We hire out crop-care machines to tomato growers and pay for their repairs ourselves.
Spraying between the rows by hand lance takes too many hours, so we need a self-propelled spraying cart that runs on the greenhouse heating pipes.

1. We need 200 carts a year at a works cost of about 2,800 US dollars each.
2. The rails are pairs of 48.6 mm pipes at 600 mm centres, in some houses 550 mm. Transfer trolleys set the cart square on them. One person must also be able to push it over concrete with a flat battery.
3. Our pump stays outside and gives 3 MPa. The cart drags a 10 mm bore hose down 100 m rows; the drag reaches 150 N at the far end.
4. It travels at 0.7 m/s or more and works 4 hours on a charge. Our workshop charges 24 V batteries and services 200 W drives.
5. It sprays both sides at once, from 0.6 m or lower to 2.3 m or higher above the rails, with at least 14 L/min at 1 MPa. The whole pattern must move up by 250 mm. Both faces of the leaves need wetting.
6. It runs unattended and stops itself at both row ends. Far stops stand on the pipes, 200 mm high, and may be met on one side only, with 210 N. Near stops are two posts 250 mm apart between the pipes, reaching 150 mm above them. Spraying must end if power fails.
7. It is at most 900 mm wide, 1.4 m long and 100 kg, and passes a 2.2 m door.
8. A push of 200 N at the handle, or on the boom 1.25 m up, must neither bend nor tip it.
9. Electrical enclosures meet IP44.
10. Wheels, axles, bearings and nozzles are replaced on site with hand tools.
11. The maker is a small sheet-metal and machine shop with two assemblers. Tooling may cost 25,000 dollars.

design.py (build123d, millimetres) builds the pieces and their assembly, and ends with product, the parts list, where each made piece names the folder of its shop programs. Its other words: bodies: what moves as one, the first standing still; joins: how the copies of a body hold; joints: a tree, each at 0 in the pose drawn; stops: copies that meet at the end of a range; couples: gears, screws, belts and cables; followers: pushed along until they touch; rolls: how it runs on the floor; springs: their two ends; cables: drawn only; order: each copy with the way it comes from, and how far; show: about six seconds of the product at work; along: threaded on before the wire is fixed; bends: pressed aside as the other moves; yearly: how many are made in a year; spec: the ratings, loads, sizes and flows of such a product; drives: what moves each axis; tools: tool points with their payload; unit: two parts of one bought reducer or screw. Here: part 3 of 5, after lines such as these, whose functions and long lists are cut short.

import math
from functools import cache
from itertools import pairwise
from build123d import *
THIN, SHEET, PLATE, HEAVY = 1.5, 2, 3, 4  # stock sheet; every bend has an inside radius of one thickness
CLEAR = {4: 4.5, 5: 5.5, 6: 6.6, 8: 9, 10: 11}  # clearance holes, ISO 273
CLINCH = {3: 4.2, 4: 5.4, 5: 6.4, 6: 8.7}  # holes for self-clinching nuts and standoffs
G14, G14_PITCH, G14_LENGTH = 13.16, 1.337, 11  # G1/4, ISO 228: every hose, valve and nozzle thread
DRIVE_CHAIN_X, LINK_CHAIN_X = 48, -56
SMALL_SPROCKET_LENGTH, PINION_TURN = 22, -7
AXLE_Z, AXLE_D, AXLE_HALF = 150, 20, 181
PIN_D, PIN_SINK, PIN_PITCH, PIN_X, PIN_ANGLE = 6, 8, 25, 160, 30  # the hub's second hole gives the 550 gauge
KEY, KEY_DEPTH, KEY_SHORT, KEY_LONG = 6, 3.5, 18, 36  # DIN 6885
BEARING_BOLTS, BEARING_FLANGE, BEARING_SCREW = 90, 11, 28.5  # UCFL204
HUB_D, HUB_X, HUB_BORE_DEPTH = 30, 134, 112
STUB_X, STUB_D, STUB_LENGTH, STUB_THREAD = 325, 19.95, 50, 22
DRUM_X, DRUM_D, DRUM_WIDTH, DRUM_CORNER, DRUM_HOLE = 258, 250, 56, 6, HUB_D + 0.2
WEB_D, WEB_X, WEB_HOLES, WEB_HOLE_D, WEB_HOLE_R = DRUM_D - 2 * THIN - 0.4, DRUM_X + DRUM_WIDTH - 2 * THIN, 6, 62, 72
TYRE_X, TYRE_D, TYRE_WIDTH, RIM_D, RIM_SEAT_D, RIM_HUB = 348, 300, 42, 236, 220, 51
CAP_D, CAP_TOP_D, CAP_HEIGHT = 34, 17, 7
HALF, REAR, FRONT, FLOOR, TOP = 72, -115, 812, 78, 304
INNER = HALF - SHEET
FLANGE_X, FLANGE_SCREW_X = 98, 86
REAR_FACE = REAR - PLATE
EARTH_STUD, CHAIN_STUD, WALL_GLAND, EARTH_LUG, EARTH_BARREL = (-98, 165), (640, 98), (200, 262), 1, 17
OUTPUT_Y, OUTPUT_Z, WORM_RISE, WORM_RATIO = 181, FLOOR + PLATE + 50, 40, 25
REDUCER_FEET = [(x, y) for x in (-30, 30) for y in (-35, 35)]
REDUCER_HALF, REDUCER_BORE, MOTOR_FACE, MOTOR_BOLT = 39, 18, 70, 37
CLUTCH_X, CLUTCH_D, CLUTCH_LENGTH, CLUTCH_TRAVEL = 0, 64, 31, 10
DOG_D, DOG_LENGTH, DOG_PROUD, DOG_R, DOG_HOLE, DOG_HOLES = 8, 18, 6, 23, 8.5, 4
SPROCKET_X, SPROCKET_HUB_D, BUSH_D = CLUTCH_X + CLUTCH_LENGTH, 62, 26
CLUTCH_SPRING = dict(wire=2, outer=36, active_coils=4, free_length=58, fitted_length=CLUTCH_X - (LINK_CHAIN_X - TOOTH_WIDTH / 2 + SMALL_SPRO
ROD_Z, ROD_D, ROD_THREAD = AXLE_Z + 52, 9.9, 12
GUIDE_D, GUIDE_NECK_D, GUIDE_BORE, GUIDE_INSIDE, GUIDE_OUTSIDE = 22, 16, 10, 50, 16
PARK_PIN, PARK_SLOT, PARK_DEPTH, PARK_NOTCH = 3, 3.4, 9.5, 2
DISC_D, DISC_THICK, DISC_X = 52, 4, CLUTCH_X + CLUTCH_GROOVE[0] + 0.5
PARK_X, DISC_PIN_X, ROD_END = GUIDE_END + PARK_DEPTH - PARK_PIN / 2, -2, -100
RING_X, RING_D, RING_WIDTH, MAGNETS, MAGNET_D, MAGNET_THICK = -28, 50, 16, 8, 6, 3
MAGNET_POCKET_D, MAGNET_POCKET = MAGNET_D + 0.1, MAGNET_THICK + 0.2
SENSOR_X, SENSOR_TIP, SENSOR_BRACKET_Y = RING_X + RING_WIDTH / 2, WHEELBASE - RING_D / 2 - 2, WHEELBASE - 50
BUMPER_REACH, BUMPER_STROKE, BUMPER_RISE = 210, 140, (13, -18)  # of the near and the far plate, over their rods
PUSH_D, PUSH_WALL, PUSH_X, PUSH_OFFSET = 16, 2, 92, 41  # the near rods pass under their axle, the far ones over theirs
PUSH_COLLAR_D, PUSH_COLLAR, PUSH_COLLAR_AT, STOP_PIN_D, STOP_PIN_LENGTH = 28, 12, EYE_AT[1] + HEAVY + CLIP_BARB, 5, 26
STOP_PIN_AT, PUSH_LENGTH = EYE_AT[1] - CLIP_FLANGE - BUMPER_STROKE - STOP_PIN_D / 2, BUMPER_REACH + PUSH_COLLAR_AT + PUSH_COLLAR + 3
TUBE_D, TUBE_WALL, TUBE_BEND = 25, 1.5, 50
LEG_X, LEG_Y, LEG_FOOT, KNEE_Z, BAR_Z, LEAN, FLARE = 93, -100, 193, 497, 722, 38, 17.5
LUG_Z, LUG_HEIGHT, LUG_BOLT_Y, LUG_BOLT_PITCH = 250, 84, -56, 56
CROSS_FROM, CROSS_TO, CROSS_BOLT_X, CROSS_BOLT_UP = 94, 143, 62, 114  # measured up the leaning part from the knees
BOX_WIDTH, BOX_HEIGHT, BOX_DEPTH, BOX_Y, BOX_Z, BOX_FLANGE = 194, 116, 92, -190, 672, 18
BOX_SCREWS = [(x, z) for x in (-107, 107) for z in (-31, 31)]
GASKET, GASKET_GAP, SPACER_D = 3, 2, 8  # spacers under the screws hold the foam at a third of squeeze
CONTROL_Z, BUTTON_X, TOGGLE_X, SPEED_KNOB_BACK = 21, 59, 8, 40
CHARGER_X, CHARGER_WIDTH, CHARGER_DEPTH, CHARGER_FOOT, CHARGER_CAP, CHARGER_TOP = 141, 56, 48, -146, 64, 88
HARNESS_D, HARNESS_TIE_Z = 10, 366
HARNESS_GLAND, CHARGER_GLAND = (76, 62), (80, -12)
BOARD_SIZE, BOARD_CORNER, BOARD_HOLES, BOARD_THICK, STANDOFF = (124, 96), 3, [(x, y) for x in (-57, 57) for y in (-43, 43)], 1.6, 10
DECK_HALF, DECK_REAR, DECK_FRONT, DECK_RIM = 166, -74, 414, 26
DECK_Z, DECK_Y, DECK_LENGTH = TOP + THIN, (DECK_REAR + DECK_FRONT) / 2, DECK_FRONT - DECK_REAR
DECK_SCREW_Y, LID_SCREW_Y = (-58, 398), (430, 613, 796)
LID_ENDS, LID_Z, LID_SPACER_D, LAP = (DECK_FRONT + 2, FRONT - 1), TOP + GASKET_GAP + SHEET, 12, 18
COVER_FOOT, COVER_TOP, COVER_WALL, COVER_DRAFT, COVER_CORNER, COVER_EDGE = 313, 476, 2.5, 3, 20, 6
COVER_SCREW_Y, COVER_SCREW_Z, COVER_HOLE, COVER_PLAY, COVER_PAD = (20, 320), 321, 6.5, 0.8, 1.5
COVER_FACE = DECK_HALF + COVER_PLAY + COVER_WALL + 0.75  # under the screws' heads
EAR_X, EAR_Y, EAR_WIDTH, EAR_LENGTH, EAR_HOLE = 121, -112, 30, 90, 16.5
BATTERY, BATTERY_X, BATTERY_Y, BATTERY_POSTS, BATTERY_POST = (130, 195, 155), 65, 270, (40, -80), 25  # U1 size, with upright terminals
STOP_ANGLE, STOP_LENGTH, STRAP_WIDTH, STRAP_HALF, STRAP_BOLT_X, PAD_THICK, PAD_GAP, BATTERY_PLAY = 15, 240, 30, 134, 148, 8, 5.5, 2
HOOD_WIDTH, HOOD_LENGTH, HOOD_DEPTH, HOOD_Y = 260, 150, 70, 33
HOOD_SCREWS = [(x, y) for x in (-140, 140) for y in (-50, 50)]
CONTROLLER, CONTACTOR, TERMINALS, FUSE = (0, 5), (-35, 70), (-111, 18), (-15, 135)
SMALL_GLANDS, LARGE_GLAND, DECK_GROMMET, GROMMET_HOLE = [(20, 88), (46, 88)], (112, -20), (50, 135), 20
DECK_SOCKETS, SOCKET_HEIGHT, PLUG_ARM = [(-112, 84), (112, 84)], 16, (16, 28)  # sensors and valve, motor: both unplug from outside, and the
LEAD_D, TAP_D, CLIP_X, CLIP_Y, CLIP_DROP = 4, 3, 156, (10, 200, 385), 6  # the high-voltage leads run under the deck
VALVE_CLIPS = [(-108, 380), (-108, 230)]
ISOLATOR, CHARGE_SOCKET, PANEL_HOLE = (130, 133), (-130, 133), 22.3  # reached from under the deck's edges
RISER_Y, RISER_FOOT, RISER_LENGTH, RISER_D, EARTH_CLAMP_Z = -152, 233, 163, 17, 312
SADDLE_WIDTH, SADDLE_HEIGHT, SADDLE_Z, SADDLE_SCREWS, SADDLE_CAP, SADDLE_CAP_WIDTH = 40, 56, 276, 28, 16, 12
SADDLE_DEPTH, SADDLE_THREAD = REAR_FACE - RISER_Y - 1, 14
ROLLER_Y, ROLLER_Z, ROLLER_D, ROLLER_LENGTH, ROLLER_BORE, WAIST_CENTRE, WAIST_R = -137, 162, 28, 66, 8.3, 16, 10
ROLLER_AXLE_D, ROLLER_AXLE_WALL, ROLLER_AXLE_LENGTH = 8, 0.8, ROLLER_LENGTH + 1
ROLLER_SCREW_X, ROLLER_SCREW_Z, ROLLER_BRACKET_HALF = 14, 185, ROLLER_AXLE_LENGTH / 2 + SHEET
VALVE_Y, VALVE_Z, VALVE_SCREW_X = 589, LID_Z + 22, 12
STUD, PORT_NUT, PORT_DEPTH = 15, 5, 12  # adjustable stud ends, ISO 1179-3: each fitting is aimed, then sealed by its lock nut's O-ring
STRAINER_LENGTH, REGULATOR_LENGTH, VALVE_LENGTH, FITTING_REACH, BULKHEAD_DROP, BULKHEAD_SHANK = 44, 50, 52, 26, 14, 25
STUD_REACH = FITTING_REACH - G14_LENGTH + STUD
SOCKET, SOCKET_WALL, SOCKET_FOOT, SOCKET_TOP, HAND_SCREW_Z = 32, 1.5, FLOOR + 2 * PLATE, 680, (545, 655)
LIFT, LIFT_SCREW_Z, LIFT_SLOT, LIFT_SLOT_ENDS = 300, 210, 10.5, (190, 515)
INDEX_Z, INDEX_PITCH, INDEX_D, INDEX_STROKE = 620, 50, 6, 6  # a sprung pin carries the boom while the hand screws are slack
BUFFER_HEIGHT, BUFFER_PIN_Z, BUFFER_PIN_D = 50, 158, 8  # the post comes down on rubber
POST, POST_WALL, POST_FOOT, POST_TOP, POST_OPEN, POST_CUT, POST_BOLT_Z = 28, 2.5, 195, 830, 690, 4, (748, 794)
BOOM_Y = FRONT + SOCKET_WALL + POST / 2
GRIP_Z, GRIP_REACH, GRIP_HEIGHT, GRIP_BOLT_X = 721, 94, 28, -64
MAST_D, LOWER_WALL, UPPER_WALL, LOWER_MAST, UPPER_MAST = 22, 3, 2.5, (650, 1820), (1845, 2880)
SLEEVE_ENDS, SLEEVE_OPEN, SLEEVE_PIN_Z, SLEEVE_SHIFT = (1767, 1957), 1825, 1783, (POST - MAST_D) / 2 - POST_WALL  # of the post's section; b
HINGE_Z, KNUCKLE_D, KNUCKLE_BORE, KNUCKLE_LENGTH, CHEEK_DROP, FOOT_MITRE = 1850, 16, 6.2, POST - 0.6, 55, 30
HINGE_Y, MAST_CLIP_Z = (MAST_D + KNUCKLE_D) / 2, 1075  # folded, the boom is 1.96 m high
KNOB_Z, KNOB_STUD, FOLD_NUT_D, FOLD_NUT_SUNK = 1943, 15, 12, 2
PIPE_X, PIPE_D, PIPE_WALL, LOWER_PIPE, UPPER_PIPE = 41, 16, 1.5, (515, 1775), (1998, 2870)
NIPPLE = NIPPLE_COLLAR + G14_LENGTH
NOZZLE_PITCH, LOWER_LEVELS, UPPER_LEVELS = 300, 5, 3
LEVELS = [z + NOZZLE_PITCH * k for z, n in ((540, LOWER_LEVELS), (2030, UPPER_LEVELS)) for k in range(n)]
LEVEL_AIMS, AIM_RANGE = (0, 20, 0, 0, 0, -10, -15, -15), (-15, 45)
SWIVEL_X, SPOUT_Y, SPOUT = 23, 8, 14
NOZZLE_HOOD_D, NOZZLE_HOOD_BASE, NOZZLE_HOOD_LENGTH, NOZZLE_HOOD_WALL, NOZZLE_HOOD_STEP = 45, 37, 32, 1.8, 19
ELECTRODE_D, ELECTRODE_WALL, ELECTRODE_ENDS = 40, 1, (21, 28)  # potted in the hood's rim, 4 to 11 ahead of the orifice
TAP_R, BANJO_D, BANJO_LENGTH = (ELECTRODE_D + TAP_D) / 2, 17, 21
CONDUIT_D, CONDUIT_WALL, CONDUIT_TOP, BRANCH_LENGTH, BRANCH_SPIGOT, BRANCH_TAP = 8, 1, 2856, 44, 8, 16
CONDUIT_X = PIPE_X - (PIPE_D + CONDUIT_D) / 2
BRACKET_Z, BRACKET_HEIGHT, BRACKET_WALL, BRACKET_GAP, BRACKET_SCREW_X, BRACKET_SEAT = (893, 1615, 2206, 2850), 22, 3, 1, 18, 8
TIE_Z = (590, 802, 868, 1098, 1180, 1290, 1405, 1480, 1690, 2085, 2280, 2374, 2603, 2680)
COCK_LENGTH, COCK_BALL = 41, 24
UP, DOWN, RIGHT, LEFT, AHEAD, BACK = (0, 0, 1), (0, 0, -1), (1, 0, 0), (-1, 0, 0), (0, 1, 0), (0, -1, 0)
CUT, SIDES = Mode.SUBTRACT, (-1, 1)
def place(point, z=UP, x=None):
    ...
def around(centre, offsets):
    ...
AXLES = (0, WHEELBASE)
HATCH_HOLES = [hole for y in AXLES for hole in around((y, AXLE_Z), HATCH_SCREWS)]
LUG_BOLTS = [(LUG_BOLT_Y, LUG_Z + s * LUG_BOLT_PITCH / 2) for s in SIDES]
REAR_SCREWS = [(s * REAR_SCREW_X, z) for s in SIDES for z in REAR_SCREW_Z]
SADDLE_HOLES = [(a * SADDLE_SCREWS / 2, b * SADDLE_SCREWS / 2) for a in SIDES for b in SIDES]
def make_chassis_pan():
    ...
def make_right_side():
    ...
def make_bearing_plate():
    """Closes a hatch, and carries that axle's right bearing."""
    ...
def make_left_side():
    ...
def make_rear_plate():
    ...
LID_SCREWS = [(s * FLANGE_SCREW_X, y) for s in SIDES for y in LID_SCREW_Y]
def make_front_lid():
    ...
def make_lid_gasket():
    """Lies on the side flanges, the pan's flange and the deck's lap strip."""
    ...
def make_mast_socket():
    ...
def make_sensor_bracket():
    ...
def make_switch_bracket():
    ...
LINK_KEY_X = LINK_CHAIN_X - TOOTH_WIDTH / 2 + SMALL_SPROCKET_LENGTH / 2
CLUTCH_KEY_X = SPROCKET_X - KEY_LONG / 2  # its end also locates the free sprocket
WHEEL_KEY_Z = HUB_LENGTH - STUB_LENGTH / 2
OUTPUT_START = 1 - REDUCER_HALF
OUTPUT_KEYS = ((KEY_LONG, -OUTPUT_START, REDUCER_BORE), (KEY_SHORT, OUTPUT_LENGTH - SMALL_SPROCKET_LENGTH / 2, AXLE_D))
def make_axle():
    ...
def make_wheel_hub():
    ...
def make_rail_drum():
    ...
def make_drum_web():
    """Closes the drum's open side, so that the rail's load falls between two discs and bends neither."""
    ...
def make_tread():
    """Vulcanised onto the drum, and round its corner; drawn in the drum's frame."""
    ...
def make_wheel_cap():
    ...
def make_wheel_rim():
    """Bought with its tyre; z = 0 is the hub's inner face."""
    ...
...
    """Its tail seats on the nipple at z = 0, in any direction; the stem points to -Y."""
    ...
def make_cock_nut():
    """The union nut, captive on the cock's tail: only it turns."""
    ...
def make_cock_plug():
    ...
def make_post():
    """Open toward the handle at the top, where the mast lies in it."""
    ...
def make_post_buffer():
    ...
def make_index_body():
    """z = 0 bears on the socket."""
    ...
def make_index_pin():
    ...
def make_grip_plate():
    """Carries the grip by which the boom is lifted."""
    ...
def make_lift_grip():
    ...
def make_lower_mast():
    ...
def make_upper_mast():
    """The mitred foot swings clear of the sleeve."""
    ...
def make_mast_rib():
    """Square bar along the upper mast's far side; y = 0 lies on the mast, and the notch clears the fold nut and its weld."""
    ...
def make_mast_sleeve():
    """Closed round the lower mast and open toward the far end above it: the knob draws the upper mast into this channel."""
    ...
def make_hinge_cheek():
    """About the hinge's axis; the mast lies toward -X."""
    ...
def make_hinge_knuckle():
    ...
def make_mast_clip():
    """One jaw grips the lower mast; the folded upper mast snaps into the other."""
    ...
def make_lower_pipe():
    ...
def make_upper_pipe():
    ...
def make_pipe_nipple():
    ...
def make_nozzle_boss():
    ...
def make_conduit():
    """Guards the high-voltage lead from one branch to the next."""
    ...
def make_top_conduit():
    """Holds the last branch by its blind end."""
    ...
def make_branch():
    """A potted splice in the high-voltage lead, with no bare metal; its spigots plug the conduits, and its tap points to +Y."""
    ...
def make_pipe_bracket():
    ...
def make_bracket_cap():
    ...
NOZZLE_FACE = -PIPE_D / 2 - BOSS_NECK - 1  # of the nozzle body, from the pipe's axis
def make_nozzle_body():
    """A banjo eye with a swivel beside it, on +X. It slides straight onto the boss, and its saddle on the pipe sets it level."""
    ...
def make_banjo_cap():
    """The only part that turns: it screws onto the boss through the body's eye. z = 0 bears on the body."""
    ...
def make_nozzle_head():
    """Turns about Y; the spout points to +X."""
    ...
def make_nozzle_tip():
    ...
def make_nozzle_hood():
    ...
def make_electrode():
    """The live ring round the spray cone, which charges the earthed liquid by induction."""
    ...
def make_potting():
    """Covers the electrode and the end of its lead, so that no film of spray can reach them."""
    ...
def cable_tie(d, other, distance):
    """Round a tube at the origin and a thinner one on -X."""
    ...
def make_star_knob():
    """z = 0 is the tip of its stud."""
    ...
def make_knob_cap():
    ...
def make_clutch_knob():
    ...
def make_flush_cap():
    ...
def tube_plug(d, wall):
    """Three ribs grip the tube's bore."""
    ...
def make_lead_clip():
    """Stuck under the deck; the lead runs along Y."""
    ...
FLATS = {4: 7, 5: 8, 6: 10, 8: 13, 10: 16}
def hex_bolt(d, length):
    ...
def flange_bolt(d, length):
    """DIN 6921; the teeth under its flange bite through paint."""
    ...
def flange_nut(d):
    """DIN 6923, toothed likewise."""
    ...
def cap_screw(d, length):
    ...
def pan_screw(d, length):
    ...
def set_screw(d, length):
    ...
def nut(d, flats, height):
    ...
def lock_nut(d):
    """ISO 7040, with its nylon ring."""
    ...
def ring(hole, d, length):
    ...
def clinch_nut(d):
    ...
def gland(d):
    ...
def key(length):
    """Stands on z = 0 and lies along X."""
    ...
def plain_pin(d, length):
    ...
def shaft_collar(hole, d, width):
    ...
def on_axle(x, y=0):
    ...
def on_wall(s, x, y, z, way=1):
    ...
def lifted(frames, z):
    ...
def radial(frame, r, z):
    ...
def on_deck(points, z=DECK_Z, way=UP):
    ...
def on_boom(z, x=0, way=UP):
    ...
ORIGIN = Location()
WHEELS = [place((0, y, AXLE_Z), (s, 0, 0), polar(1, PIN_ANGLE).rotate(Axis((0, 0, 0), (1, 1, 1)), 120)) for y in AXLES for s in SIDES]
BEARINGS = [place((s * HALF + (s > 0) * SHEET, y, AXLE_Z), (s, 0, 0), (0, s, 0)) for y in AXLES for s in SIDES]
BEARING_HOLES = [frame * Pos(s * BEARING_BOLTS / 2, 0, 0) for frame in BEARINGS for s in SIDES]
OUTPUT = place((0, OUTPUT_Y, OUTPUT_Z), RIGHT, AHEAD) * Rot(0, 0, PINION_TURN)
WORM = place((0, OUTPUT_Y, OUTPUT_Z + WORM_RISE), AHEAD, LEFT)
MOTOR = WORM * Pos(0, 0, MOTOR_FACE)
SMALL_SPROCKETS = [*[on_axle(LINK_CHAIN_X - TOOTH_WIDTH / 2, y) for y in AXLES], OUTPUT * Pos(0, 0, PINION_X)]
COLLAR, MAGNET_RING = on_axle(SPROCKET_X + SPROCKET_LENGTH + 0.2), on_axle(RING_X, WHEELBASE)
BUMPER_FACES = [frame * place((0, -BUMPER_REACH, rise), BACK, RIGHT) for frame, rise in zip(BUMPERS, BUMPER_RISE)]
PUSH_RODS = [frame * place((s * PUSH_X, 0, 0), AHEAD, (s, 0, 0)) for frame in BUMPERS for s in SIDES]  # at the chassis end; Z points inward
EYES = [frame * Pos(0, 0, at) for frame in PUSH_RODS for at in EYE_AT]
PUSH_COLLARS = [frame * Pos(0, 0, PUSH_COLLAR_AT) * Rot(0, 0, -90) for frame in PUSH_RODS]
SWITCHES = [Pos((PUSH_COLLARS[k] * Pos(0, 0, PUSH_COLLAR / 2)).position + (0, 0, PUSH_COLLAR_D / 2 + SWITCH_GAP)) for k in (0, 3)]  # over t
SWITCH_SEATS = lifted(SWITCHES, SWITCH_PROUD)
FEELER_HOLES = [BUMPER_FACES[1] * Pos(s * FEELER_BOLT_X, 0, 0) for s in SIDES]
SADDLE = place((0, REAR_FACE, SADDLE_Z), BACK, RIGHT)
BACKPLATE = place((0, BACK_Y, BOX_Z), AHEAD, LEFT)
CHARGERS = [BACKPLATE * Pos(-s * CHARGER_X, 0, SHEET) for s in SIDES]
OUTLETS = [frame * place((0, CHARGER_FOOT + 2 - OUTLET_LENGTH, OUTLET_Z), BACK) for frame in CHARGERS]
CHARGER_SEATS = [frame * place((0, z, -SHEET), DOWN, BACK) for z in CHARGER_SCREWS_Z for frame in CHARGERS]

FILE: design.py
STUDS = [*[place((s * HALF, *EARTH_STUD), (s, 0, 0), UP) for s in SIDES], place((HALF, *CHAIN_STUD), RIGHT, DOWN)]
EARTH_LUGS = [*CHARGER_SEATS[2:], *STUDS, STUDS[0] * Pos(0, 0, EARTH_LUG) * Rot(0, 0, -35)]
BUTTONS = [CONSOLE * place((-s * BUTTON_X, CONTROL_Z, -THIN), DOWN, RIGHT) for s in SIDES]
TOGGLES = [CONSOLE * place((s * TOGGLE_X, CONTROL_Z, THIN), DOWN, AHEAD) for s in SIDES]
SPEED_POT = CONSOLE * place((0, BOX_HEIGHT / 2 - THIN, SPEED_KNOB_BACK), AHEAD)
BOARD = BACKPLATE * place((0, 0, SHEET - STANDOFF), DOWN, LEFT)
CONSOLE_GLANDS = [BACKPLATE * Pos(s * CHARGER_GLAND[0], CHARGER_GLAND[1], SHEET) for s in SIDES]
CONSOLE_OUTLET = CONSOLE * place((-HARNESS_GLAND[0], -BOX_HEIGHT / 2, HARNESS_GLAND[1]), BACK, RIGHT)
HOOD = place((0, HOOD_Y, DECK_Z + GASKET_GAP + HOOD_DEPTH), DOWN, RIGHT)
DECK_OUTLETS = [place((x, y, TOP), DOWN, AHEAD) for x, y in DECK_SOCKETS]
DECK_PLUGS = lifted(DECK_OUTLETS, SOCKET_HEIGHT)
STRAP_HOLES = [(s * STRAP_BOLT_X, BATTERY_Y) for s in SIDES]
EARS = [(s * EAR_X, EAR_Y) for s in SIDES]
HARNESS_OFFSET = Vector(EAR_X - LEG_X, EAR_Y - LEG_Y)
THREAD_DEPTH = G14_LENGTH - 1  # a G1/4 male end seats on the seal in its union nut or cap
VALVE_PORTS = [place((0, VALVE_Y + s * VALVE_LENGTH / 2, VALVE_Z), (0, s, 0), RIGHT) for s in SIDES]
REGULATOR = VALVE_PORTS[0] * Pos(0, 0, PORT_NUT)
STRAINER = REGULATOR * Pos(0, 0, REGULATOR_LENGTH + PORT_NUT)
PORTS = [VALVE_PORTS[0], REGULATOR * Pos(0, 0, REGULATOR_LENGTH), STRAINER * Pos(0, 0, STRAINER_LENGTH), VALVE_PORTS[1]]
STUD_CENTRE = STUD_REACH - STUD + PORT_NUT  # of an elbow or tee, from the face of its port
BULKHEAD = place((*EARS[0], TOP - PLATE), UP, (-1, 1, 0))
ELBOWS = [BULKHEAD * Pos(0, 0, -BULKHEAD_DROP), PORTS[2] * place((0, 0, STUD_CENTRE), DOWN, LEFT)]
TEE = PORTS[3] * place((0, 0, STUD_CENTRE), DOWN, RIGHT)
COCK_Z = LOWER_PIPE[0] - NIPPLE
PIPE_ENDS = [on_boom(z, s * PIPE_X, way) for pipe in (LOWER_PIPE, UPPER_PIPE) for s in SIDES for z, way in zip(pipe, (DOWN, UP))]
PIPE_MOUTHS = lifted(PIPE_ENDS, NIPPLE)
HOSE_ENDS = [place((0, RISER_Y, RISER_FOOT + RISER_LENGTH)), BULKHEAD * Pos(0, 0, BULKHEAD_SHANK + G14_LENGTH),  # arch
             *[elbow * place((FITTING_REACH, 0, 0), RIGHT) for elbow in ELBOWS],  # link hose
             PIPE_MOUTHS[4], PIPE_MOUTHS[1], PIPE_MOUTHS[6], PIPE_MOUTHS[3],  # left and right loop
             *[TEE * place((s * FITTING_REACH, 0, 0), (s, 0, 0)) for s in SIDES],  # feed hoses
             *[on_boom(COCK_Z - COCK_LENGTH - G14_LENGTH, s * PIPE_X, DOWN) for s in SIDES]]
ARCH_WAY = [(0, RISER_Y, 484), (-85, -145, 484), (-EAR_X, EAR_Y, 380)]
LINK_X = -DECK_HALF - 13
LINK_WAY = [(LINK_X, EAR_Y - EAR_X - LINK_X, ELBOWS[0].position.Z), (LINK_X, 40, TOP), (LINK_X, 380, TOP), (LINK_X, ELBOWS[1].position.Y, VALVE_Z)]
NOZZLES = [(s, z, aim) for z, aim in zip(LEVELS, LEVEL_AIMS) for s in SIDES]
NOZZLE_BODIES = [place((s * PIPE_X, BOOM_Y, z), (0, 0, s), (s, 0, 0)) for s, z, _ in NOZZLES]
NOZZLE_HEADS = [frame * Pos(SWIVEL_X, 0, 0) * Rot(0, -s * aim, 0) for frame, (s, _, aim) in zip(NOZZLE_BODIES, NOZZLES)]
SPOUTS = [head * place((SPOUT, SPOUT_Y, 0), RIGHT, AHEAD) for head in NOZZLE_HEADS]
BRANCHES = [Pos(s * CONDUIT_X, BOOM_Y, z) for s, z, _ in NOZZLES]
HINGE = place((0, BOOM_Y + HINGE_Y, HINGE_Z), RIGHT, AHEAD)
INDEX = place((0, FRONT + SOCKET, INDEX_Z), AHEAD)
KNOBS = [*[place((0, BOOM_Y + POST / 2, z), AHEAD) for z in HAND_SCREW_Z], place((0, BOOM_Y - MAST_D / 2 - POST_WALL + KNOB_STUD, KNOB_Z), BACK)]
GRIP = place((0, BOOM_Y - POST / 2 + POST_CUT, GRIP_Z), BACK, RIGHT)

PLACES = {
    # chassis
    "Chassis pan": [ORIGIN], "Left side": [ORIGIN], "Right side": [ORIGIN], "Rear plate": [ORIGIN],
    "Front lid": [Pos(0, 0, LID_Z - SHEET)], "Lid gasket": [Pos(0, 0, TOP)], "Lid spacer": on_deck(LID_SCREWS, TOP),
    "Mast socket": [Pos(0, FRONT + SOCKET / 2, SOCKET_FOOT)],
    "Weld nut": [place((0, FRONT + SOCKET, z), AHEAD) for z in HAND_SCREW_Z],
    "Sensor bracket": [Pos(SENSOR_X, SENSOR_BRACKET_Y, FLOOR + PLATE)],
    "Side nut": [frame for s in SIDES for frame in [on_wall(s, INNER, *EARTH_STUD, -1),
                                                    *on_deck([(s * FLANGE_SCREW_X, y) for y in (*DECK_SCREW_Y, *LID_SCREW_Y)], TOP - SHEET, DOWN)]],
    "Rear screw": [place((x, REAR_FACE, z), BACK) for x, z in REAR_SCREWS], "Rear nut": [place((x, REAR + PLATE, z), AHEAD) for x, z in REAR_SCREWS],
    "Deck screw": on_deck([(s * FLANGE_SCREW_X, y) for s in SIDES for y in DECK_SCREW_Y]),
    "Lid screw": on_deck(LID_SCREWS, LID_Z),
    "Bearing plate": [on_axle(HALF, y) for y in AXLES], "Hatch screw": [on_wall(1, HALF + SHEET, y, z) for y, z in HATCH_HOLES],
    "Hatch nut": [on_wall(1, INNER, y, z, -1) for y, z in (*HATCH_HOLES, CHAIN_STUD)],
    "Earth lug": EARTH_LUGS, "Earth bolt": lifted(EARTH_LUGS[3:], EARTH_LUG),
    # axles and wheels
    "Axle": [on_axle(0, y) for y in AXLES],
    "Bearing housing": BEARINGS, "Bearing ring": BEARINGS,
    "Bearing set screw": [radial(frame, AXLE_D / 2 + 6, BEARING_SCREW) for frame in BEARINGS],
    "Bearing bolt": lifted(BEARING_HOLES, BEARING_FLANGE),
    "Bearing nut": [frame * place((0, 0, -SHEET), DOWN, AHEAD) for frame in BEARING_HOLES],
    "Wheel hub": lifted(WHEELS, HUB_X), "Rail drum": lifted(WHEELS, DRUM_X), "Drum web": lifted(WHEELS, WEB_X),
    "Tread": lifted(WHEELS, DRUM_X),
    "Wheel rim": lifted(WHEELS, STUB_X), "Tyre": lifted(WHEELS, TYRE_X), "Wheel cap": lifted(WHEELS, STUB_X + RIM_HUB),
    "Wheel bolt": lifted(WHEELS, STUB_X + RIM_HUB + CAP_HEIGHT),
    "Wheel key": [radial(wheel, AXLE_D / 2 - KEY_DEPTH, HUB_X + WHEEL_KEY_Z) for wheel in WHEELS],
    "Hub pin": [wheel * place((-HUB_D / 2, 0, PIN_X), RIGHT) for wheel in WHEELS],
    # drive
    "Small sprocket": SMALL_SPROCKETS,
    "Sprocket set screw": [radial(frame, AXLE_D / 2 + KEY - KEY_DEPTH + 8, SMALL_SPROCKET_LENGTH - 6) for frame in SMALL_SPROCKETS],

    "Short key": [*[radial(on_axle(0, y), AXLE_D / 2 - KEY_DEPTH, LINK_KEY_X) for y in AXLES], radial(OUTPUT, AXLE_D / 2 - KEY_DEPTH, OUTPUT_START + OUTPUT_KEYS[1][1])],
    "Long key": [radial(on_axle(0), AXLE_D / 2 - KEY_DEPTH, CLUTCH_KEY_X), radial(OUTPUT, REDUCER_BORE / 2 - KEY_DEPTH, 0)],
    "Clutch sprocket": [on_axle(SPROCKET_X)], "Sprocket bush": [on_axle(SPROCKET_X)], "Shaft collar": [COLLAR],
    "Collar set screw": [radial(COLLAR, AXLE_D / 2 + 6, 7)],
    "Clutch sleeve": [on_axle(CLUTCH_X)], "Clutch spring": [on_axle(CLUTCH_X - CLUTCH_SPRING["fitted_length"])],
    "Dog pin": [on_axle(SPROCKET_X + DOG_PROUD - DOG_LENGTH, s * DOG_R) for s in SIDES],
    "Clutch guide": [place((-INNER, 0, ROD_Z), LEFT, AHEAD)], "Clutch rod": [place((ROD_END, 0, ROD_Z), RIGHT, AHEAD)],
    "Shift disc": [place((DISC_X, 0, ROD_Z), RIGHT, AHEAD)], "Disc pin": [Pos(DISC_PIN_X, 0, ROD_Z - GUIDE_NECK_D / 2)],
    "Park pin": [place((PARK_X, -GUIDE_NECK_D / 2, ROD_Z), AHEAD)], "Clutch knob": [place((ROD_END + ROD_THREAD, 0, ROD_Z), LEFT)],
    "Drive chain": [on_axle(DRIVE_CHAIN_X)], "Link chain": [on_axle(LINK_CHAIN_X)],
    "Reducer case": [Pos(0, OUTPUT_Y, OUTPUT_Z)], "Worm wheel": [OUTPUT], "Worm": [WORM], "Motor case": [MOTOR], "Motor rotor": [MOTOR],
    "Motor screw": [MOTOR * Pos(x, y, 8) for x, y in MOTOR_BOLTS],
    "Output shaft": [OUTPUT * Pos(0, 0, OUTPUT_START)],
    "Output washer": [OUTPUT * place((0, 0, -REDUCER_HALF), DOWN)], "Output bolt": [OUTPUT * place((0, 0, -REDUCER_HALF - 2), DOWN)],
    "Foot washer": on_deck(around((0, OUTPUT_Y), REDUCER_FEET), FLOOR, DOWN), "Foot bolt": on_deck(around((0, OUTPUT_Y), REDUCER_FEET), FLOOR - 1.6, DOWN),
    "Magnet ring": [MAGNET_RING], "Ring set screw": [radial(MAGNET_RING, AXLE_D / 2 + 12, RING_WIDTH / 2)],
    "Magnet": [radial(MAGNET_RING * Rot(0, 0, (k + 0.5) * 360 / MAGNETS), RING_D / 2 - MAGNET_POCKET, RING_WIDTH / 2) for k in range(MAGNETS)],
    "Hall sensor": [place((SENSOR_X, SENSOR_TIP, AXLE_Z), BACK)],
    "Sensor nut": [place((SENSOR_X, SENSOR_BRACKET_Y, AXLE_Z), AHEAD), place((SENSOR_X, SENSOR_BRACKET_Y - PLATE, AXLE_Z), BACK)],
    # bumpers
    "Near bumper": BUMPER_FACES[:1], "Far bumper": BUMPER_FACES[1:], "Feeler": lifted(BUMPER_FACES[1:], HEAVY),
    "Feeler bolt": lifted(FEELER_HOLES, HEAVY + SHEET), "Feeler nut": [hole * place((0, 0, 0), DOWN) for hole in FEELER_HOLES],
    "Bumper rod": lifted(PUSH_RODS, -BUMPER_REACH), "Bumper spring": lifted(PUSH_RODS, -BUMPER_REACH), "Bumper eye": EYES, "Clip bearing": EYES,
    "Rod collar": PUSH_COLLARS, "Rod set screw": [radial(frame, PUSH_COLLAR_D / 2, PUSH_COLLAR / 2) for frame in PUSH_COLLARS],
    "Rod plug": lifted(PUSH_RODS, PUSH_LENGTH - BUMPER_REACH), "Stop pin": [frame * place((-STOP_PIN_LENGTH / 2, 0, STOP_PIN_AT), RIGHT) for frame in PUSH_RODS],
    "End switch": SWITCHES, "Switch bracket": [seat * place((PUSH_X - HALF, 0, 0), LEFT, AHEAD) for seat in SWITCH_SEATS],
    "Switch nut": [frame for seat in SWITCH_SEATS for frame in (seat * place((0, 0, 0), DOWN, AHEAD), seat * place((0, 0, PLATE), UP, AHEAD))],
    # handle and console
    "Handle": [ORIGIN], "Cross plate": [LEANING.location], "Console foot": [LEANING.location],
    "Handle lug": [place((s * HALF, LEG_Y + TUBE_D / 2, LUG_Z), (0, 0, s), (s, 0, 0)) for s in SIDES],
    "Harness tie": [place((LEG_X, LEG_Y, HARNESS_TIE_Z), UP, -HARNESS_OFFSET)],
    "Handle plug": [place((s * LEG_X, LEG_Y, LEG_FOOT), DOWN) for s in SIDES],
    "Lug bolt": [on_wall(s, HALF + HEAVY, y, z) for s in SIDES for y, z in LUG_BOLTS],
    "Lug nut": [on_wall(s, INNER, y, z, -1) for s in SIDES for y, z in LUG_BOLTS],
    "Console bolt": [LEANING.location * Pos(s * CROSS_BOLT_X, CROSS_BOLT_UP, PLATE / 2) for s in SIDES],
    "Foot nut": [LEANING.location * place((s * CROSS_BOLT_X, CROSS_BOLT_UP, -1.5 * PLATE), DOWN) for s in SIDES],
    "Console box": [CONSOLE], "Console side": [CONSOLE, CONSOLE * Rot(0, 0, 180)],
    "Switch panel": [CONSOLE], "Console gasket": [BACKPLATE * Pos(0, 0, -GASKET)], "Console back": [BACKPLATE],
    "Console screw": [CONSOLE * place((x, y, BOX_DEPTH - THIN), DOWN) for x, y in BOX_SCREWS],
    "Gasket spacer": [BACKPLATE * Pos(x, y, -GASKET_GAP) for x, y in BOX_SCREWS] + on_deck(around((0, HOOD_Y), HOOD_SCREWS)),
    "Console nut": [BACKPLATE * Pos(x, y, SHEET) for x, y in BOX_SCREWS],
    "Standoff": [BACKPLATE * place((x, y, SHEET), DOWN) for x, y in BOARD_HOLES],
    "Logic board": [BOARD], "Board screw": [BOARD * Pos(x, y, BOARD_THICK) for x, y in BOARD_HOLES],
    "Stop button": BUTTONS[:1], "Stop cap": BUTTONS[:1], "Start button": BUTTONS[1:], "Start cap": BUTTONS[1:],
    "Button nut": [frame * place((0, 0, -2 * THIN), DOWN) for frame in BUTTONS],
    "Toggle": TOGGLES, "Toggle nut": lifted(TOGGLES, 2 * THIN),
    "Speed pot": [SPEED_POT], "Pot nut": lifted([SPEED_POT], 2 * THIN), "Speed knob": lifted([SPEED_POT], 2 * THIN + 1),
    "Charger": CHARGERS, "Charger cap": CHARGERS,
    "Charger switch": [frame * place((14, (CHARGER_CAP + CHARGER_TOP) / 2 - 2, -1), DOWN) for frame in CHARGERS],
    "Charger bolt": [*CHARGER_SEATS[:2], *lifted(CHARGER_SEATS[2:], EARTH_LUG)], "Lead plug": OUTLETS,
    "Console gland": CONSOLE_GLANDS, "Console gland nut": [frame * place((0, 0, -SHEET), DOWN) for frame in CONSOLE_GLANDS],
    "Harness gland": [CONSOLE_OUTLET], "Harness gland nut": [CONSOLE_OUTLET * place((0, 0, -THIN), DOWN)],
    # deck
    "Deck": [Pos(0, 0, TOP)], "Deck ear": on_deck(EARS, TOP - PLATE), "Lap strip": [Pos(0, DECK_FRONT, TOP - SHEET)], "Cover": [Pos(0, DECK_Y, COVER_FOOT)],
    "Battery stop": [place((0, BATTERY_Y + s * (BATTERY[1] / 2 + BATTERY_PLAY), DECK_Z), UP, (s, 0, 0)) for s in SIDES],
    "Battery": on_deck([(s * BATTERY_X, BATTERY_Y) for s in SIDES]), "Battery strap": on_deck([(0, BATTERY_Y)]),
    "Strap pad": on_deck([(0, BATTERY_Y)], DECK_Z + BATTERY[2] + PAD_GAP - PAD_THICK),
    "Battery pad": [*[place((x, BATTERY_Y + s * (BATTERY[1] / 2 + BATTERY_PLAY), DECK_Z + STOP_ANGLE / 2), (0, -s, 0), RIGHT) for s in SIDES for x in (-BATTERY_X, BATTERY_X)],
                    *[place((s * (STRAP_HALF - SHEET), BATTERY_Y, DECK_Z + 20), (-s, 0, 0), AHEAD) for s in SIDES]],
    "Strap bolt": on_deck(STRAP_HOLES, DECK_Z + SHEET), "Strap nut": on_deck(STRAP_HOLES, TOP, DOWN), "Deck nut": on_deck(DECK_NUTS, TOP, DOWN),
    "Cover nut": [on_wall(s, DECK_HALF - THIN, y, COVER_SCREW_Z, -1) for s, y in COVER_SCREWS],
    "Cover pad": [on_wall(s, DECK_HALF, y, COVER_SCREW_Z) for s, y in COVER_SCREWS],
    "Cover screw": [on_wall(s, COVER_FACE, y, COVER_SCREW_Z) for s, y in COVER_SCREWS],
    "Drive hood": [HOOD], "Hood side": [HOOD, HOOD * Rot(0, 0, 180)], "Hood gasket": on_deck([(0, HOOD_Y)]),
    "Hood screw": on_deck(around((0, HOOD_Y), HOOD_SCREWS), DECK_Z + GASKET_GAP + THIN), "Part screw": on_deck(PART_SCREWS, DECK_Z + 3),
    "Motor controller": on_deck([CONTROLLER]), "Contactor": on_deck([CONTACTOR]), "Terminal strip": on_deck([TERMINALS]), "Fuse holder": on_deck([FUSE]),
    "Small gland": [*on_deck(SMALL_GLANDS, TOP, DOWN), on_wall(-1, HALF, *WALL_GLAND)], "Small gland nut": [*on_deck(SMALL_GLANDS), on_wall(-1, INNER, *WALL_GLAND, -1)],
    "Large gland": [*on_deck([LARGE_GLAND], TOP, DOWN), on_wall(1, HALF, *WALL_GLAND)], "Large gland nut": [*on_deck([LARGE_GLAND]), on_wall(1, INNER, *WALL_GLAND, -1)],
    "Lead clip": on_deck([(s * CLIP_X, y) for s in SIDES for y in CLIP_Y] + VALVE_CLIPS, TOP, DOWN), "Deck grommet": on_deck([DECK_GROMMET]),
    "Isolator": on_deck([ISOLATOR], DECK_Z, DOWN), "Isolator key": on_deck([ISOLATOR], DECK_Z, DOWN), "Charge socket": on_deck([CHARGE_SOCKET], TOP, DOWN),
    "Panel nut": [*on_deck([ISOLATOR], TOP, DOWN), *on_deck([CHARGE_SOCKET])],
    "Loom socket": DECK_OUTLETS[:1], "Loom plug": DECK_PLUGS[:1], "Motor socket": DECK_OUTLETS[1:], "Motor plug": DECK_PLUGS[1:],
    "Socket nut": [place((x, y, DECK_Z), UP, AHEAD) for x, y in DECK_SOCKETS],
    "Harness socket": on_deck(EARS[1:], TOP), "Harness plug": on_deck(EARS[1:], TOP + SOCKET_HEIGHT), "Ear nut": [*on_deck(EARS[:1], TOP), *on_deck(EARS[1:], TOP - PLATE, DOWN)],
    # liquid path
    "Riser": [Pos(0, RISER_Y, RISER_FOOT)], "Earth clamp": [Pos(0, RISER_Y, EARTH_CLAMP_Z)], "Riser saddle": [SADDLE], "Inlet swivel": [place((0, RISER_Y, RISER_FOOT), DOWN)],
    "Saddle cap": [SADDLE * Pos(0, s * SADDLE_SCREWS / 2, SADDLE_DEPTH + 1) for s in SIDES],
    "Saddle screw": [SADDLE * Pos(x, y, SADDLE_DEPTH + 2 + SADDLE_CAP) for x, y in SADDLE_HOLES],
    "Saddle bolt": [SADDLE * place((x, y, -PLATE), DOWN) for x, y in SADDLE_HOLES],
    "Roller bracket": [place((0, REAR_FACE, ROLLER_Z), BACK, RIGHT)], "Hose roller": [place((-ROLLER_LENGTH / 2, ROLLER_Y, ROLLER_Z), RIGHT)],
    "Roller screw": [place((s * ROLLER_SCREW_X, REAR_FACE - SHEET, ROLLER_SCREW_Z), BACK) for s in SIDES],
    "Plate nut": [place((s * ROLLER_SCREW_X, REAR, ROLLER_SCREW_Z), AHEAD) for s in SIDES], "Roller axle": [place((-ROLLER_AXLE_LENGTH / 2, ROLLER_Y, ROLLER_Z), RIGHT)],
    "Roller bolt": [on_wall(-1, ROLLER_BRACKET_HALF, ROLLER_Y, ROLLER_Z)], "Roller nut": [on_wall(1, ROLLER_BRACKET_HALF, ROLLER_Y, ROLLER_Z)],
    "Bulkhead": [BULKHEAD], "Elbow": ELBOWS[1:], "Tee": [TEE], "Strainer": [STRAINER], "Regulator": [REGULATOR], "Port nut": PORTS,
    "Valve body": [Pos(0, VALVE_Y, VALVE_Z)], "Valve ball": [Pos(0, VALVE_Y, VALVE_Z)],
    "Valve screw": on_deck([(s * VALVE_SCREW_X, VALVE_Y) for s in SIDES], LID_Z - SHEET, DOWN),
    "Hose end": HOSE_ENDS, "Arch hose": HOSE_ENDS[0:1], "Link hose": HOSE_ENDS[2:3],
    "Cock body": [Pos(s * PIPE_X, BOOM_Y, COCK_Z) for s in SIDES], "Cock nut": [Pos(s * PIPE_X, BOOM_Y, COCK_Z) for s in SIDES],
    "Cock plug": [Pos(s * PIPE_X, BOOM_Y, COCK_Z - COCK_BALL) for s in SIDES],
    # boom
    "Post": [Pos(0, BOOM_Y, POST_FOOT)], "Lift screw": [place((0, BOOM_Y + POST / 2, LIFT_SCREW_Z), AHEAD)], "Star knob": KNOBS, "Knob cap": KNOBS,
    "Lift nut": [place((0, BOOM_Y + POST / 2 - POST_WALL, LIFT_SCREW_Z), BACK)], "Fold nut": [place((0, BOOM_Y - MAST_D / 2 + FOLD_NUT_SUNK, KNOB_Z), AHEAD)],
    "Mast rib": [Pos(0, BOOM_Y + MAST_D / 2, KNOB_Z)],
    "Index nut": [INDEX], "Index body": [INDEX], "Index pin": [INDEX],
    "Post buffer": [Pos(0, FRONT + SOCKET / 2, POST_FOOT)], "Buffer pin": [place((0, FRONT, BUFFER_PIN_Z), AHEAD)],
    "Grip plate": [GRIP], "Grip bolt": [GRIP * Pos(GRIP_BOLT_X, 0, PLATE)], "Lift grip": [GRIP * place((GRIP_BOLT_X, 0, 0), DOWN)],
    "Lower mast": [Pos(0, BOOM_Y, LOWER_MAST[0])], "Upper mast": [Pos(0, BOOM_Y, UPPER_MAST[0])], "Mast plug": [on_boom(UPPER_MAST[1])],
    "Mast bolt": [on_wall(1, POST / 2, BOOM_Y, z) for z in POST_BOLT_Z], "Mast nut": [on_wall(-1, POST / 2, BOOM_Y, z) for z in POST_BOLT_Z],
    "Mast sleeve": [Pos(0, BOOM_Y + SLEEVE_SHIFT, SLEEVE_ENDS[0])], "Sleeve pin": [place((-POST / 2, BOOM_Y, SLEEVE_PIN_Z), RIGHT)],
    "Hinge cheek": [HINGE * Pos(0, 0, s * (POST + PLATE) / 2) for s in SIDES], "Hinge knuckle": lifted([HINGE], -KNUCKLE_LENGTH / 2), "Mast clip": [Pos(0, BOOM_Y, MAST_CLIP_Z)],
    "Hinge bolt": lifted([HINGE], POST / 2 + PLATE), "Hinge nut": [HINGE * place((0, 0, -POST / 2 - PLATE), DOWN)],
    "Lower pipe": [Pos(s * PIPE_X, BOOM_Y, LOWER_PIPE[0]) for s in SIDES], "Upper pipe": [Pos(s * PIPE_X, BOOM_Y, UPPER_PIPE[0]) for s in SIDES],
    "Pipe nipple": PIPE_ENDS, "Flush cap": PIPE_MOUTHS[5::2],
    "Branch": BRANCHES, "Top conduit": lifted(BRANCHES[-2:], BRANCH_LENGTH / 2),
    "Conduit": lifted(BRANCHES[:2 * LOWER_LEVELS - 2] + BRANCHES[2 * LOWER_LEVELS:-2], BRANCH_LENGTH / 2),
    "Pipe bracket": [Pos(0, BOOM_Y, z) for z in BRACKET_Z], "Bracket cap": [place((0, BOOM_Y, z), UP, LEFT) for z in BRACKET_Z],
    "Bracket screw": [place((s * BRACKET_SCREW_X, BOOM_Y - BRACKET_SEAT, z), BACK) for z in BRACKET_Z for s in SIDES],
    "Cable tie": [place((s * PIPE_X, BOOM_Y, z), UP, (s, 0, 0)) for z in TIE_Z for s in SIDES],
    "Nozzle boss": [place((s * PIPE_X, BOOM_Y - PIPE_D / 2, z), BACK) for s, z, _ in NOZZLES],
    "Nozzle body": NOZZLE_BODIES, "Nozzle head": NOZZLE_HEADS, "Nozzle hood": SPOUTS, "Nozzle tip": lifted(SPOUTS, NOZZLE_HOOD_WALL),
    "Banjo cap": [frame * place((0, NOZZLE_FACE - BANJO_LENGTH, 0), BACK, RIGHT) for frame in NOZZLE_BODIES],
    "Electrode": lifted(SPOUTS, ELECTRODE_ENDS[0]), "Potting": SPOUTS,
}


def copies(name, piece):
    return [where * piece for where in PLACES[name]]


if __name__ == "__main__":
    assembly = Compound(children=[
        *copies("Chassis pan", make_chassis_pan()),  # Chassis pan
        *copies("Left side", make_left_side()),  # Left side
        *copies("Right side", make_right_side()),  # Right side
        *copies("Rear plate", make_rear_plate()),  # Rear plate
        *copies("Front lid", make_front_lid()),  # Front lid
        *copies("Lid gasket", make_lid_gasket()),  # Lid gasket
        *copies("Lid spacer", ring(6.4, LID_SPACER_D, GASKET_GAP)),  # Lid spacer
        *copies("Bearing plate", make_bearing_plate()),  # Bearing plate
        *copies("Mast socket", make_mast_socket()),  # Mast socket
        *copies("Sensor bracket", make_sensor_bracket()),  # Sensor bracket
        *copies("Switch bracket", make_switch_bracket()),  # Switch bracket
        *copies("Weld nut", nut(8, 14, 6.5)),  # Weld nut
        *copies("Side nut", clinch_nut(6)),  # Side nut
        *copies("Rear nut", clinch_nut(6)),  # Rear nut
        *copies("Rear screw", pan_screw(6, 10)),  # Rear screw
        *copies("Deck screw", hex_bolt(6, 10)),  # Deck screw
        *copies("Lid screw", hex_bolt(6, 12)),  # Lid screw
        *copies("Hatch nut", clinch_nut(6)),  # Hatch nut
        *copies("Hatch screw", hex_bolt(6, 10)),  # Hatch screw
        *copies("Earth lug", make_earth_lug()),  # Earth lug
        *copies("Earth bolt", hex_bolt(6, 10)),  # Earth bolt
        *copies("Axle", make_axle()),  # Axle
        *copies("Bearing housing", make_bearing_housing()),  # Bearing housing
        *copies("Bearing ring", make_bearing_ring()),  # Bearing ring
        *copies("Bearing set screw", set_screw(6, 6)),  # Bearing set screw
        *copies("Bearing bolt", hex_bolt(10, 25)),  # Bearing bolt
        *copies("Bearing nut", lock_nut(10)),  # Bearing nut
        *copies("Wheel hub", make_wheel_hub()),  # Wheel hub
        *copies("Rail drum", make_rail_drum()),  # Rail drum
        *copies("Drum web", make_drum_web()),  # Drum web
        *copies("Tread", make_tread()),  # Tread
        *copies("Wheel rim", make_wheel_rim()),  # Wheel rim
        *copies("Tyre", make_tyre()),  # Tyre
        *copies("Wheel cap", make_wheel_cap()),  # Wheel cap
        *copies("Wheel bolt", hex_bolt(8, 25)),  # Wheel bolt
        *copies("Wheel key", key(KEY_LONG)),  # Wheel key
        *copies("Hub pin", ring(3.6, PIN_D, HUB_D)),  # Hub pin
        *copies("Small sprocket", make_small_sprocket()),  # Small sprocket
        *copies("Sprocket set screw", set_screw(6, 8)),  # Sprocket set screw
        *copies("Short key", key(KEY_SHORT)),  # Short key
        *copies("Long key", key(KEY_LONG)),  # Long key
        *copies("Clutch sprocket", make_clutch_sprocket()),  # Clutch sprocket
        *copies("Sprocket bush", ring(AXLE_D + 0.06, BUSH_D, 20)),  # Sprocket bush
        *copies("Shaft collar", shaft_collar(AXLE_D, 32, 14)),  # Shaft collar
        *copies("Collar set screw", set_screw(6, 6)),  # Collar set screw
        *copies("Clutch sleeve", make_clutch_sleeve()),  # Clutch sleeve
        *copies("Clutch spring", make_clutch_spring()),  # Clutch spring
        *copies("Dog pin", plain_pin(DOG_D, DOG_LENGTH)),  # Dog pin
        *copies("Clutch guide", make_clutch_guide()),  # Clutch guide
        *copies("Clutch rod", make_clutch_rod()),  # Clutch rod
        *copies("Shift disc", make_shift_disc()),  # Shift disc
        *copies("Disc pin", ring(1.8, PARK_PIN, GUIDE_NECK_D)),  # Disc pin
        *copies("Park pin", ring(1.8, PARK_PIN, GUIDE_NECK_D)),  # Park pin
        *copies("Clutch knob", make_clutch_knob()),  # Clutch knob
        *copies("Drive chain", make_drive_chain()),  # Drive chain
        *copies("Link chain", make_link_chain()),  # Link chain
        *copies("Reducer case", make_reducer_case()),  # Reducer case
        *copies("Worm wheel", make_worm_wheel()),  # Worm wheel
        *copies("Worm", make_worm()),  # Worm
        *copies("Motor case", make_motor_case()),  # Motor case
        *copies("Motor rotor", make_motor_rotor()),  # Motor rotor
        *copies("Motor screw", cap_screw(6, 16)),  # Motor screw
        *copies("Output shaft", make_output_shaft()),  # Output shaft
        *copies("Output washer", ring(CLEAR[6], 22, 2)),  # Output washer
        *copies("Output bolt", hex_bolt(6, 16)),  # Output bolt
        *copies("Foot washer", ring(6.4, 12, 1.6)),  # Foot washer
        *copies("Foot bolt", hex_bolt(6, 16)),  # Foot bolt
        *copies("Magnet ring", make_magnet_ring()),  # Magnet ring
        *copies("Ring set screw", set_screw(6, 12)),  # Ring set screw
        *copies("Magnet", plain_pin(MAGNET_D, MAGNET_THICK)),  # Magnet
        *copies("Hall sensor", m12_sensor()),  # Hall sensor
        *copies("Sensor nut", nut(12, 18, 6)),  # Sensor nut
        *copies("Bumper rod", make_bumper_rod()),  # Bumper rod
        *copies("Bumper eye", make_bumper_eye()),  # Bumper eye
        *copies("Clip bearing", make_clip_bearing()),  # Clip bearing
        *copies("Rod collar", shaft_collar(PUSH_D, PUSH_COLLAR_D, PUSH_COLLAR)),  # Rod collar
        *copies("Rod set screw", set_screw(6, 6)),  # Rod set screw
        *copies("Rod plug", tube_plug(PUSH_D, PUSH_WALL)),  # Rod plug
        *copies("Stop pin", ring(3, STOP_PIN_D, STOP_PIN_LENGTH)),  # Stop pin
        *copies("Near bumper", make_near_bumper()),  # Near bumper
        *copies("Far bumper", make_far_bumper()),  # Far bumper
        *copies("Feeler", make_feeler()),  # Feeler
        *copies("Feeler bolt", hex_bolt(6, 16)),  # Feeler bolt
        *copies("Feeler nut", lock_nut(6)),  # Feeler nut
        *copies("Bumper spring", make_bumper_spring()),  # Bumper spring
        *copies("End switch", m12_sensor()),  # End switch
        *copies("Switch nut", nut(12, 18, 6)),  # Switch nut
        *copies("Handle", make_handle()),  # Handle
        *copies("Cross plate", make_cross_plate()),  # Cross plate
        *copies("Console foot", make_console_foot()),  # Console foot
        *copies("Handle lug", make_handle_lug()),  # Handle lug
        *copies("Handle plug", tube_plug(TUBE_D, TUBE_WALL)),  # Handle plug
        *copies("Lug bolt", flange_bolt(8, 16)),  # Lug bolt
        *copies("Lug nut", flange_nut(8)),  # Lug nut
        *copies("Console bolt", flange_bolt(6, 12)),  # Console bolt
        *copies("Foot nut", clinch_nut(6)),  # Foot nut
        *copies("Console box", make_console_box()),  # Console box
        *copies("Console side", make_console_side()),  # Console side
        *copies("Switch panel", make_switch_panel()),  # Switch panel
        *copies("Console gasket", make_console_gasket()),  # Console gasket
        *copies("Gasket spacer", ring(4.3, SPACER_D, GASKET_GAP)),  # Gasket spacer
        *copies("Console back", make_console_back()),  # Console back
        *copies("Console screw", pan_screw(4, 10)),  # Console screw

        *copies("Console nut", clinch_nut(4)),  # Console nut
        *copies("Standoff", ring(3, CLINCH[3], STANDOFF)),  # Standoff
        *copies("Logic board", make_logic_board()),  # Logic board
        *copies("Board screw", pan_screw(3, 6)),  # Board screw
        *copies("Stop button", make_button_body()),  # Stop button
        *copies("Stop cap", make_button_cap()),  # Stop cap
        *copies("Start button", make_button_body()),  # Start button
        *copies("Start cap", make_button_cap()),  # Start cap
        *copies("Button nut", nut(22, 26, 5)),  # Button nut
        *copies("Toggle", make_toggle()),  # Toggle
        *copies("Toggle nut", nut(6, FLATS[6], 3)),  # Toggle nut
        *copies("Speed pot", make_potentiometer()),  # Speed pot
        *copies("Pot nut", nut(7, 10, 2.5)),  # Pot nut
        *copies("Speed knob", make_speed_knob()),  # Speed knob
        *copies("Charger", make_charger()),  # Charger
        *copies("Charger cap", make_charger_cap()),  # Charger cap
        *copies("Charger switch", make_charger_switch()),  # Charger switch
        *copies("Charger bolt", hex_bolt(6, 10)),  # Charger bolt
        *copies("Lead plug", make_lead_plug()),  # Lead plug
        *copies("Console gland", gland(12)),  # Console gland
        *copies("Console gland nut", nut(12, 18, 6)),  # Console gland nut
        *copies("Harness gland", gland(16)),  # Harness gland
        *copies("Harness gland nut", nut(16, 24, 8)),  # Harness gland nut
        *copies("Deck", make_deck()),  # Deck
        *copies("Deck ear", make_deck_ear()),  # Deck ear
        *copies("Lap strip", make_lap_strip()),  # Lap strip
        *copies("Cover", make_cover()),  # Cover
        *copies("Battery stop", make_battery_stop()),  # Battery stop
        *copies("Battery", make_battery()),  # Battery
        *copies("Battery strap", make_battery_strap()),  # Battery strap
        *copies("Strap pad", make_strap_pad()),  # Strap pad
        *copies("Battery pad", make_battery_pad()),  # Battery pad
        *copies("Strap bolt", hex_bolt(6, 10)),  # Strap bolt
        *copies("Strap nut", clinch_nut(6)),  # Strap nut
        *copies("Deck nut", clinch_nut(4)),  # Deck nut
        *copies("Cover nut", clinch_nut(5)),  # Cover nut
        *copies("Cover pad", ring(CLEAR[5], 14, COVER_PAD)),  # Cover pad
        *copies("Cover screw", pan_screw(5, 10)),  # Cover screw
        *copies("Drive hood", make_drive_hood()),  # Drive hood
        *copies("Hood side", make_hood_side()),  # Hood side
        *copies("Hood gasket", make_hood_gasket()),  # Hood gasket
        *copies("Hood screw", pan_screw(4, 10)),  # Hood screw
        *copies("Part screw", pan_screw(4, 8)),  # Part screw
        *copies("Motor controller", make_controller()),  # Motor controller
        *copies("Contactor", make_contactor()),  # Contactor
        *copies("Terminal strip", make_terminal_strip()),  # Terminal strip
        *copies("Fuse holder", make_fuse_holder()),  # Fuse holder
        *copies("Small gland", gland(12)),  # Small gland
        *copies("Small gland nut", nut(12, 18, 6)),  # Small gland nut
        *copies("Large gland", gland(16)),  # Large gland
        *copies("Large gland nut", nut(16, 24, 8)),  # Large gland nut
        *copies("Lead clip", make_lead_clip()),  # Lead clip
        *copies("Deck grommet", make_deck_grommet()),  # Deck grommet
        *copies("Isolator", make_isolator()),  # Isolator
        *copies("Isolator key", make_isolator_key()),  # Isolator key
        *copies("Charge socket", panel_socket(22, 28, 12, 26)),  # Charge socket
        *copies("Panel nut", nut(22, 26, 5)),  # Panel nut
        *copies("Harness socket", panel_socket(16, 24, SOCKET_HEIGHT, 14)),  # Harness socket
        *copies("Harness plug", make_harness_plug()),  # Harness plug
        *copies("Loom socket", panel_socket(16, 24, SOCKET_HEIGHT, 14)),  # Loom socket
        *copies("Loom plug", make_angled_plug()),  # Loom plug
        *copies("Motor socket", panel_socket(16, 24, SOCKET_HEIGHT, 14)),  # Motor socket
        *copies("Motor plug", make_angled_plug()),  # Motor plug
        *copies("Socket nut", nut(16, 24, 8)),  # Socket nut
        *copies("Ear nut", nut(16, 24, 8)),  # Ear nut
        *copies("Riser", make_riser()),  # Riser
        *copies("Earth clamp", make_earth_clamp()),  # Earth clamp
        *copies("Riser saddle", make_riser_saddle()),  # Riser saddle
        *copies("Inlet swivel", make_inlet_swivel()),  # Inlet swivel
        *copies("Saddle cap", make_saddle_cap()),  # Saddle cap
        *copies("Saddle screw", cap_screw(5, 30)),  # Saddle screw
        *copies("Saddle bolt", cap_screw(5, 12)),  # Saddle bolt
        *copies("Roller bracket", make_roller_bracket()),  # Roller bracket
        *copies("Hose roller", make_hose_roller()),  # Hose roller
        *copies("Roller screw", hex_bolt(5, 12)),  # Roller screw
        *copies("Plate nut", lock_nut(5)),  # Plate nut
        *copies("Roller axle", make_roller_axle()),  # Roller axle
        *copies("Roller bolt", hex_bolt(6, 80)),  # Roller bolt
        *copies("Roller nut", lock_nut(6)),  # Roller nut
        *copies("Bulkhead", make_bulkhead()),  # Bulkhead
        *copies("Elbow", fitting(RIGHT, stud=True)),  # Elbow
        *copies("Tee", fitting(RIGHT, LEFT, stud=True)),  # Tee
        *copies("Strainer", make_strainer()),  # Strainer
        *copies("Regulator", make_regulator()),  # Regulator
        *copies("Port nut", nut(G14, 19, PORT_NUT)),  # Port nut
        *copies("Valve body", make_valve_body()),  # Valve body
        *copies("Valve ball", make_valve_ball()),  # Valve ball
        *copies("Valve screw", pan_screw(5, 10)),  # Valve screw
        *copies("Hose end", make_hose_end()),  # Hose end
        *copies("Arch hose", hose(HOSE_ENDS[0], ARCH_WAY, HOSE_ENDS[1])),  # Arch hose
        *copies("Link hose", hose(HOSE_ENDS[2], LINK_WAY, HOSE_ENDS[3])),  # Link hose
        *copies("Cock body", make_cock_body()),  # Cock body
        *copies("Cock nut", make_cock_nut()),  # Cock nut
        *copies("Cock plug", make_cock_plug()),  # Cock plug
        *copies("Post", make_post()),  # Post
        *copies("Lift screw", cap_screw(6, 8)),  # Lift screw
        *copies("Lift nut", nut(6, FLATS[6], 5)),  # Lift nut
        *copies("Star knob", make_star_knob()),  # Star knob
        *copies("Knob cap", make_knob_cap()),  # Knob cap
        *copies("Index nut", nut(12, 18, 6)),  # Index nut
        *copies("Index body", make_index_body()),  # Index body
        *copies("Index pin", make_index_pin()),  # Index pin
        *copies("Post buffer", make_post_buffer()),  # Post buffer
        *copies("Buffer pin", ring(5, BUFFER_PIN_D, SOCKET)),  # Buffer pin
        *copies("Grip plate", make_grip_plate()),  # Grip plate
        *copies("Grip bolt", hex_bolt(6, 12)),  # Grip bolt
        *copies("Lift grip", make_lift_grip()),  # Lift grip
        *copies("Lower mast", make_lower_mast()),  # Lower mast
        *copies("Upper mast", make_upper_mast()),  # Upper mast
        *copies("Mast plug", tube_plug(MAST_D, UPPER_WALL)),  # Mast plug
        *copies("Mast bolt", hex_bolt(6, 35)),  # Mast bolt
        *copies("Mast nut", lock_nut(6)),  # Mast nut
        *copies("Mast sleeve", make_mast_sleeve()),  # Mast sleeve
        *copies("Sleeve pin", ring(3.6, PIN_D, POST)),  # Sleeve pin
        *copies("Hinge cheek", make_hinge_cheek()),  # Hinge cheek
        *copies("Hinge knuckle", make_hinge_knuckle()),  # Hinge knuckle
        *copies("Hinge bolt", hex_bolt(6, 45)),  # Hinge bolt
        *copies("Hinge nut", lock_nut(6)),  # Hinge nut
        *copies("Fold nut", ring(8, FOLD_NUT_D, MAST_D)),  # Fold nut
        *copies("Mast rib", make_mast_rib()),  # Mast rib
        *copies("Mast clip", make_mast_clip()),  # Mast clip
        *copies("Lower pipe", make_lower_pipe()),  # Lower pipe
        *copies("Upper pipe", make_upper_pipe()),  # Upper pipe
        *copies("Pipe nipple", make_pipe_nipple()),  # Pipe nipple
        *copies("Flush cap", make_flush_cap()),  # Flush cap
        *copies("Conduit", make_conduit()),  # Conduit
        *copies("Top conduit", make_top_conduit()),  # Top conduit
        *copies("Branch", make_branch()),  # Branch
        *copies("Pipe bracket", make_pipe_bracket()),  # Pipe bracket
        *copies("Bracket cap", make_bracket_cap()),  # Bracket cap
        *copies("Bracket screw", cap_screw(4, 16)),  # Bracket screw
        *copies("Cable tie", cable_tie(PIPE_D, CONDUIT_D, PIPE_X - CONDUIT_X)),  # Cable tie
        *copies("Harness tie", cable_tie(TUBE_D, HARNESS_D + 0.5, HARNESS_OFFSET.length)),  # Harness tie
        *copies("Nozzle boss", make_nozzle_boss()),  # Nozzle boss
        *copies("Nozzle body", make_nozzle_body()),  # Nozzle body
        *copies("Nozzle head", make_nozzle_head()),  # Nozzle head
        *copies("Banjo cap", make_banjo_cap()),  # Banjo cap
        *copies("Nozzle hood", make_nozzle_hood()),  # Nozzle hood
        *copies("Electrode", make_electrode()),  # Electrode
        *copies("Potting", make_potting()),  # Potting
        *copies("Nozzle tip", make_nozzle_tip()),  # Nozzle tip
    ])


# ---------------------------------------------------------------- parts list
MILD, S355, DC01, C45, FREE_CUTTING = "mild steel S235", "structural steel S355", "steel DC01", "steel C45", "free-cutting steel 11SMnPb30"
STAINLESS, TURNED_STAINLESS, ALUMINIUM, BRASS = "stainless steel 304", "stainless steel 303", "aluminium 6061-T6", "brass CW617N"
BLUE, ZINC, BRIGHT, BLACK, RUBBER = "#232a78 paint", "zinc steel", "stainless steel", "black plastic", "black rubber"
WHITE, YELLOW = "#e8eaec plastic", "#e3a008 plastic"
FLANGE_UNIT = "sealed two-bolt flange bearing unit UCFL204"
FLOOR_WHEEL = "puncture-proof wheel 300 x 42, bore 20 with keyway"
REDUCER = "worm reducer size 40, 25:1, 18 mm hollow output"
DC_MOTOR = "permanent-magnet DC motor 24 V 200 W 3000 rpm, IP54, with enclosed spring-applied brake"
STOP_BUTTON, START_BUTTON = "latching stop button 22 mm, 2 NC, IP65", "lit start button 22 mm, IP65"
CHARGER = "electrostatic high-voltage unit 24 V 3 W, 5 kV, current-limited"
ISOLATOR_SWITCH, CONNECTOR = "battery isolator switch 50 A", "keyed circular connector, 18 ways, IP67"
LOOM_CONNECTOR, MOTOR_CONNECTOR = "keyed angled connector, 12 ways, IP67", "keyed angled connector, 2 x 30 A and 2 x 5 A, IP67"
MOTOR_VALVE = "ball valve G1/4, 4 MPa, with geared motor actuator 24 V 5 W that shuts it without power"
COCK, STAR_KNOB = "ball cock G1/4 with union nut and PTFE seats, 4 MPa", "star knob 36 with M8x15 stud"
NOZZLE = "swivel nozzle body G1/4 with banjo eye, FKM seals and friction hinge, 2 MPa"
PLUNGER = "spring-loaded index plunger M12x1.5, pin 6"


def made(name, material, finish, *threads):
    return name, {"folder": name.lower().replace(" ", "_"), "material": material, "finish": finish, "threads": list(threads)}


def standard(name, size, finish=ZINC):
    return name, {"bought": size, "finish": finish}


def locked(name, size, finish=ZINC):
    return standard(name, f"{size} with locking patch", finish)


def bought(name, what, material, finish, grams, *threads, **more):
    return name, {"bought": what, "material": material, "finish": finish, "grams": grams, "threads": list(threads), **more}


def male(d, pitch, start, way, length):
    return {"male": True, "d": d, "pitch": pitch, "from": start, "to": tuple(Vector(start) + Vector(way) * length)}


def female(*sizes):
    return {**male(*sizes), "male": False}


def pipe_end(start, way):
    return male(G14, G14_PITCH, start, way, G14_LENGTH)


def pipe_socket(start, way):
    return female(G14, G14_PITCH, start, way, THREAD_DEPTH)
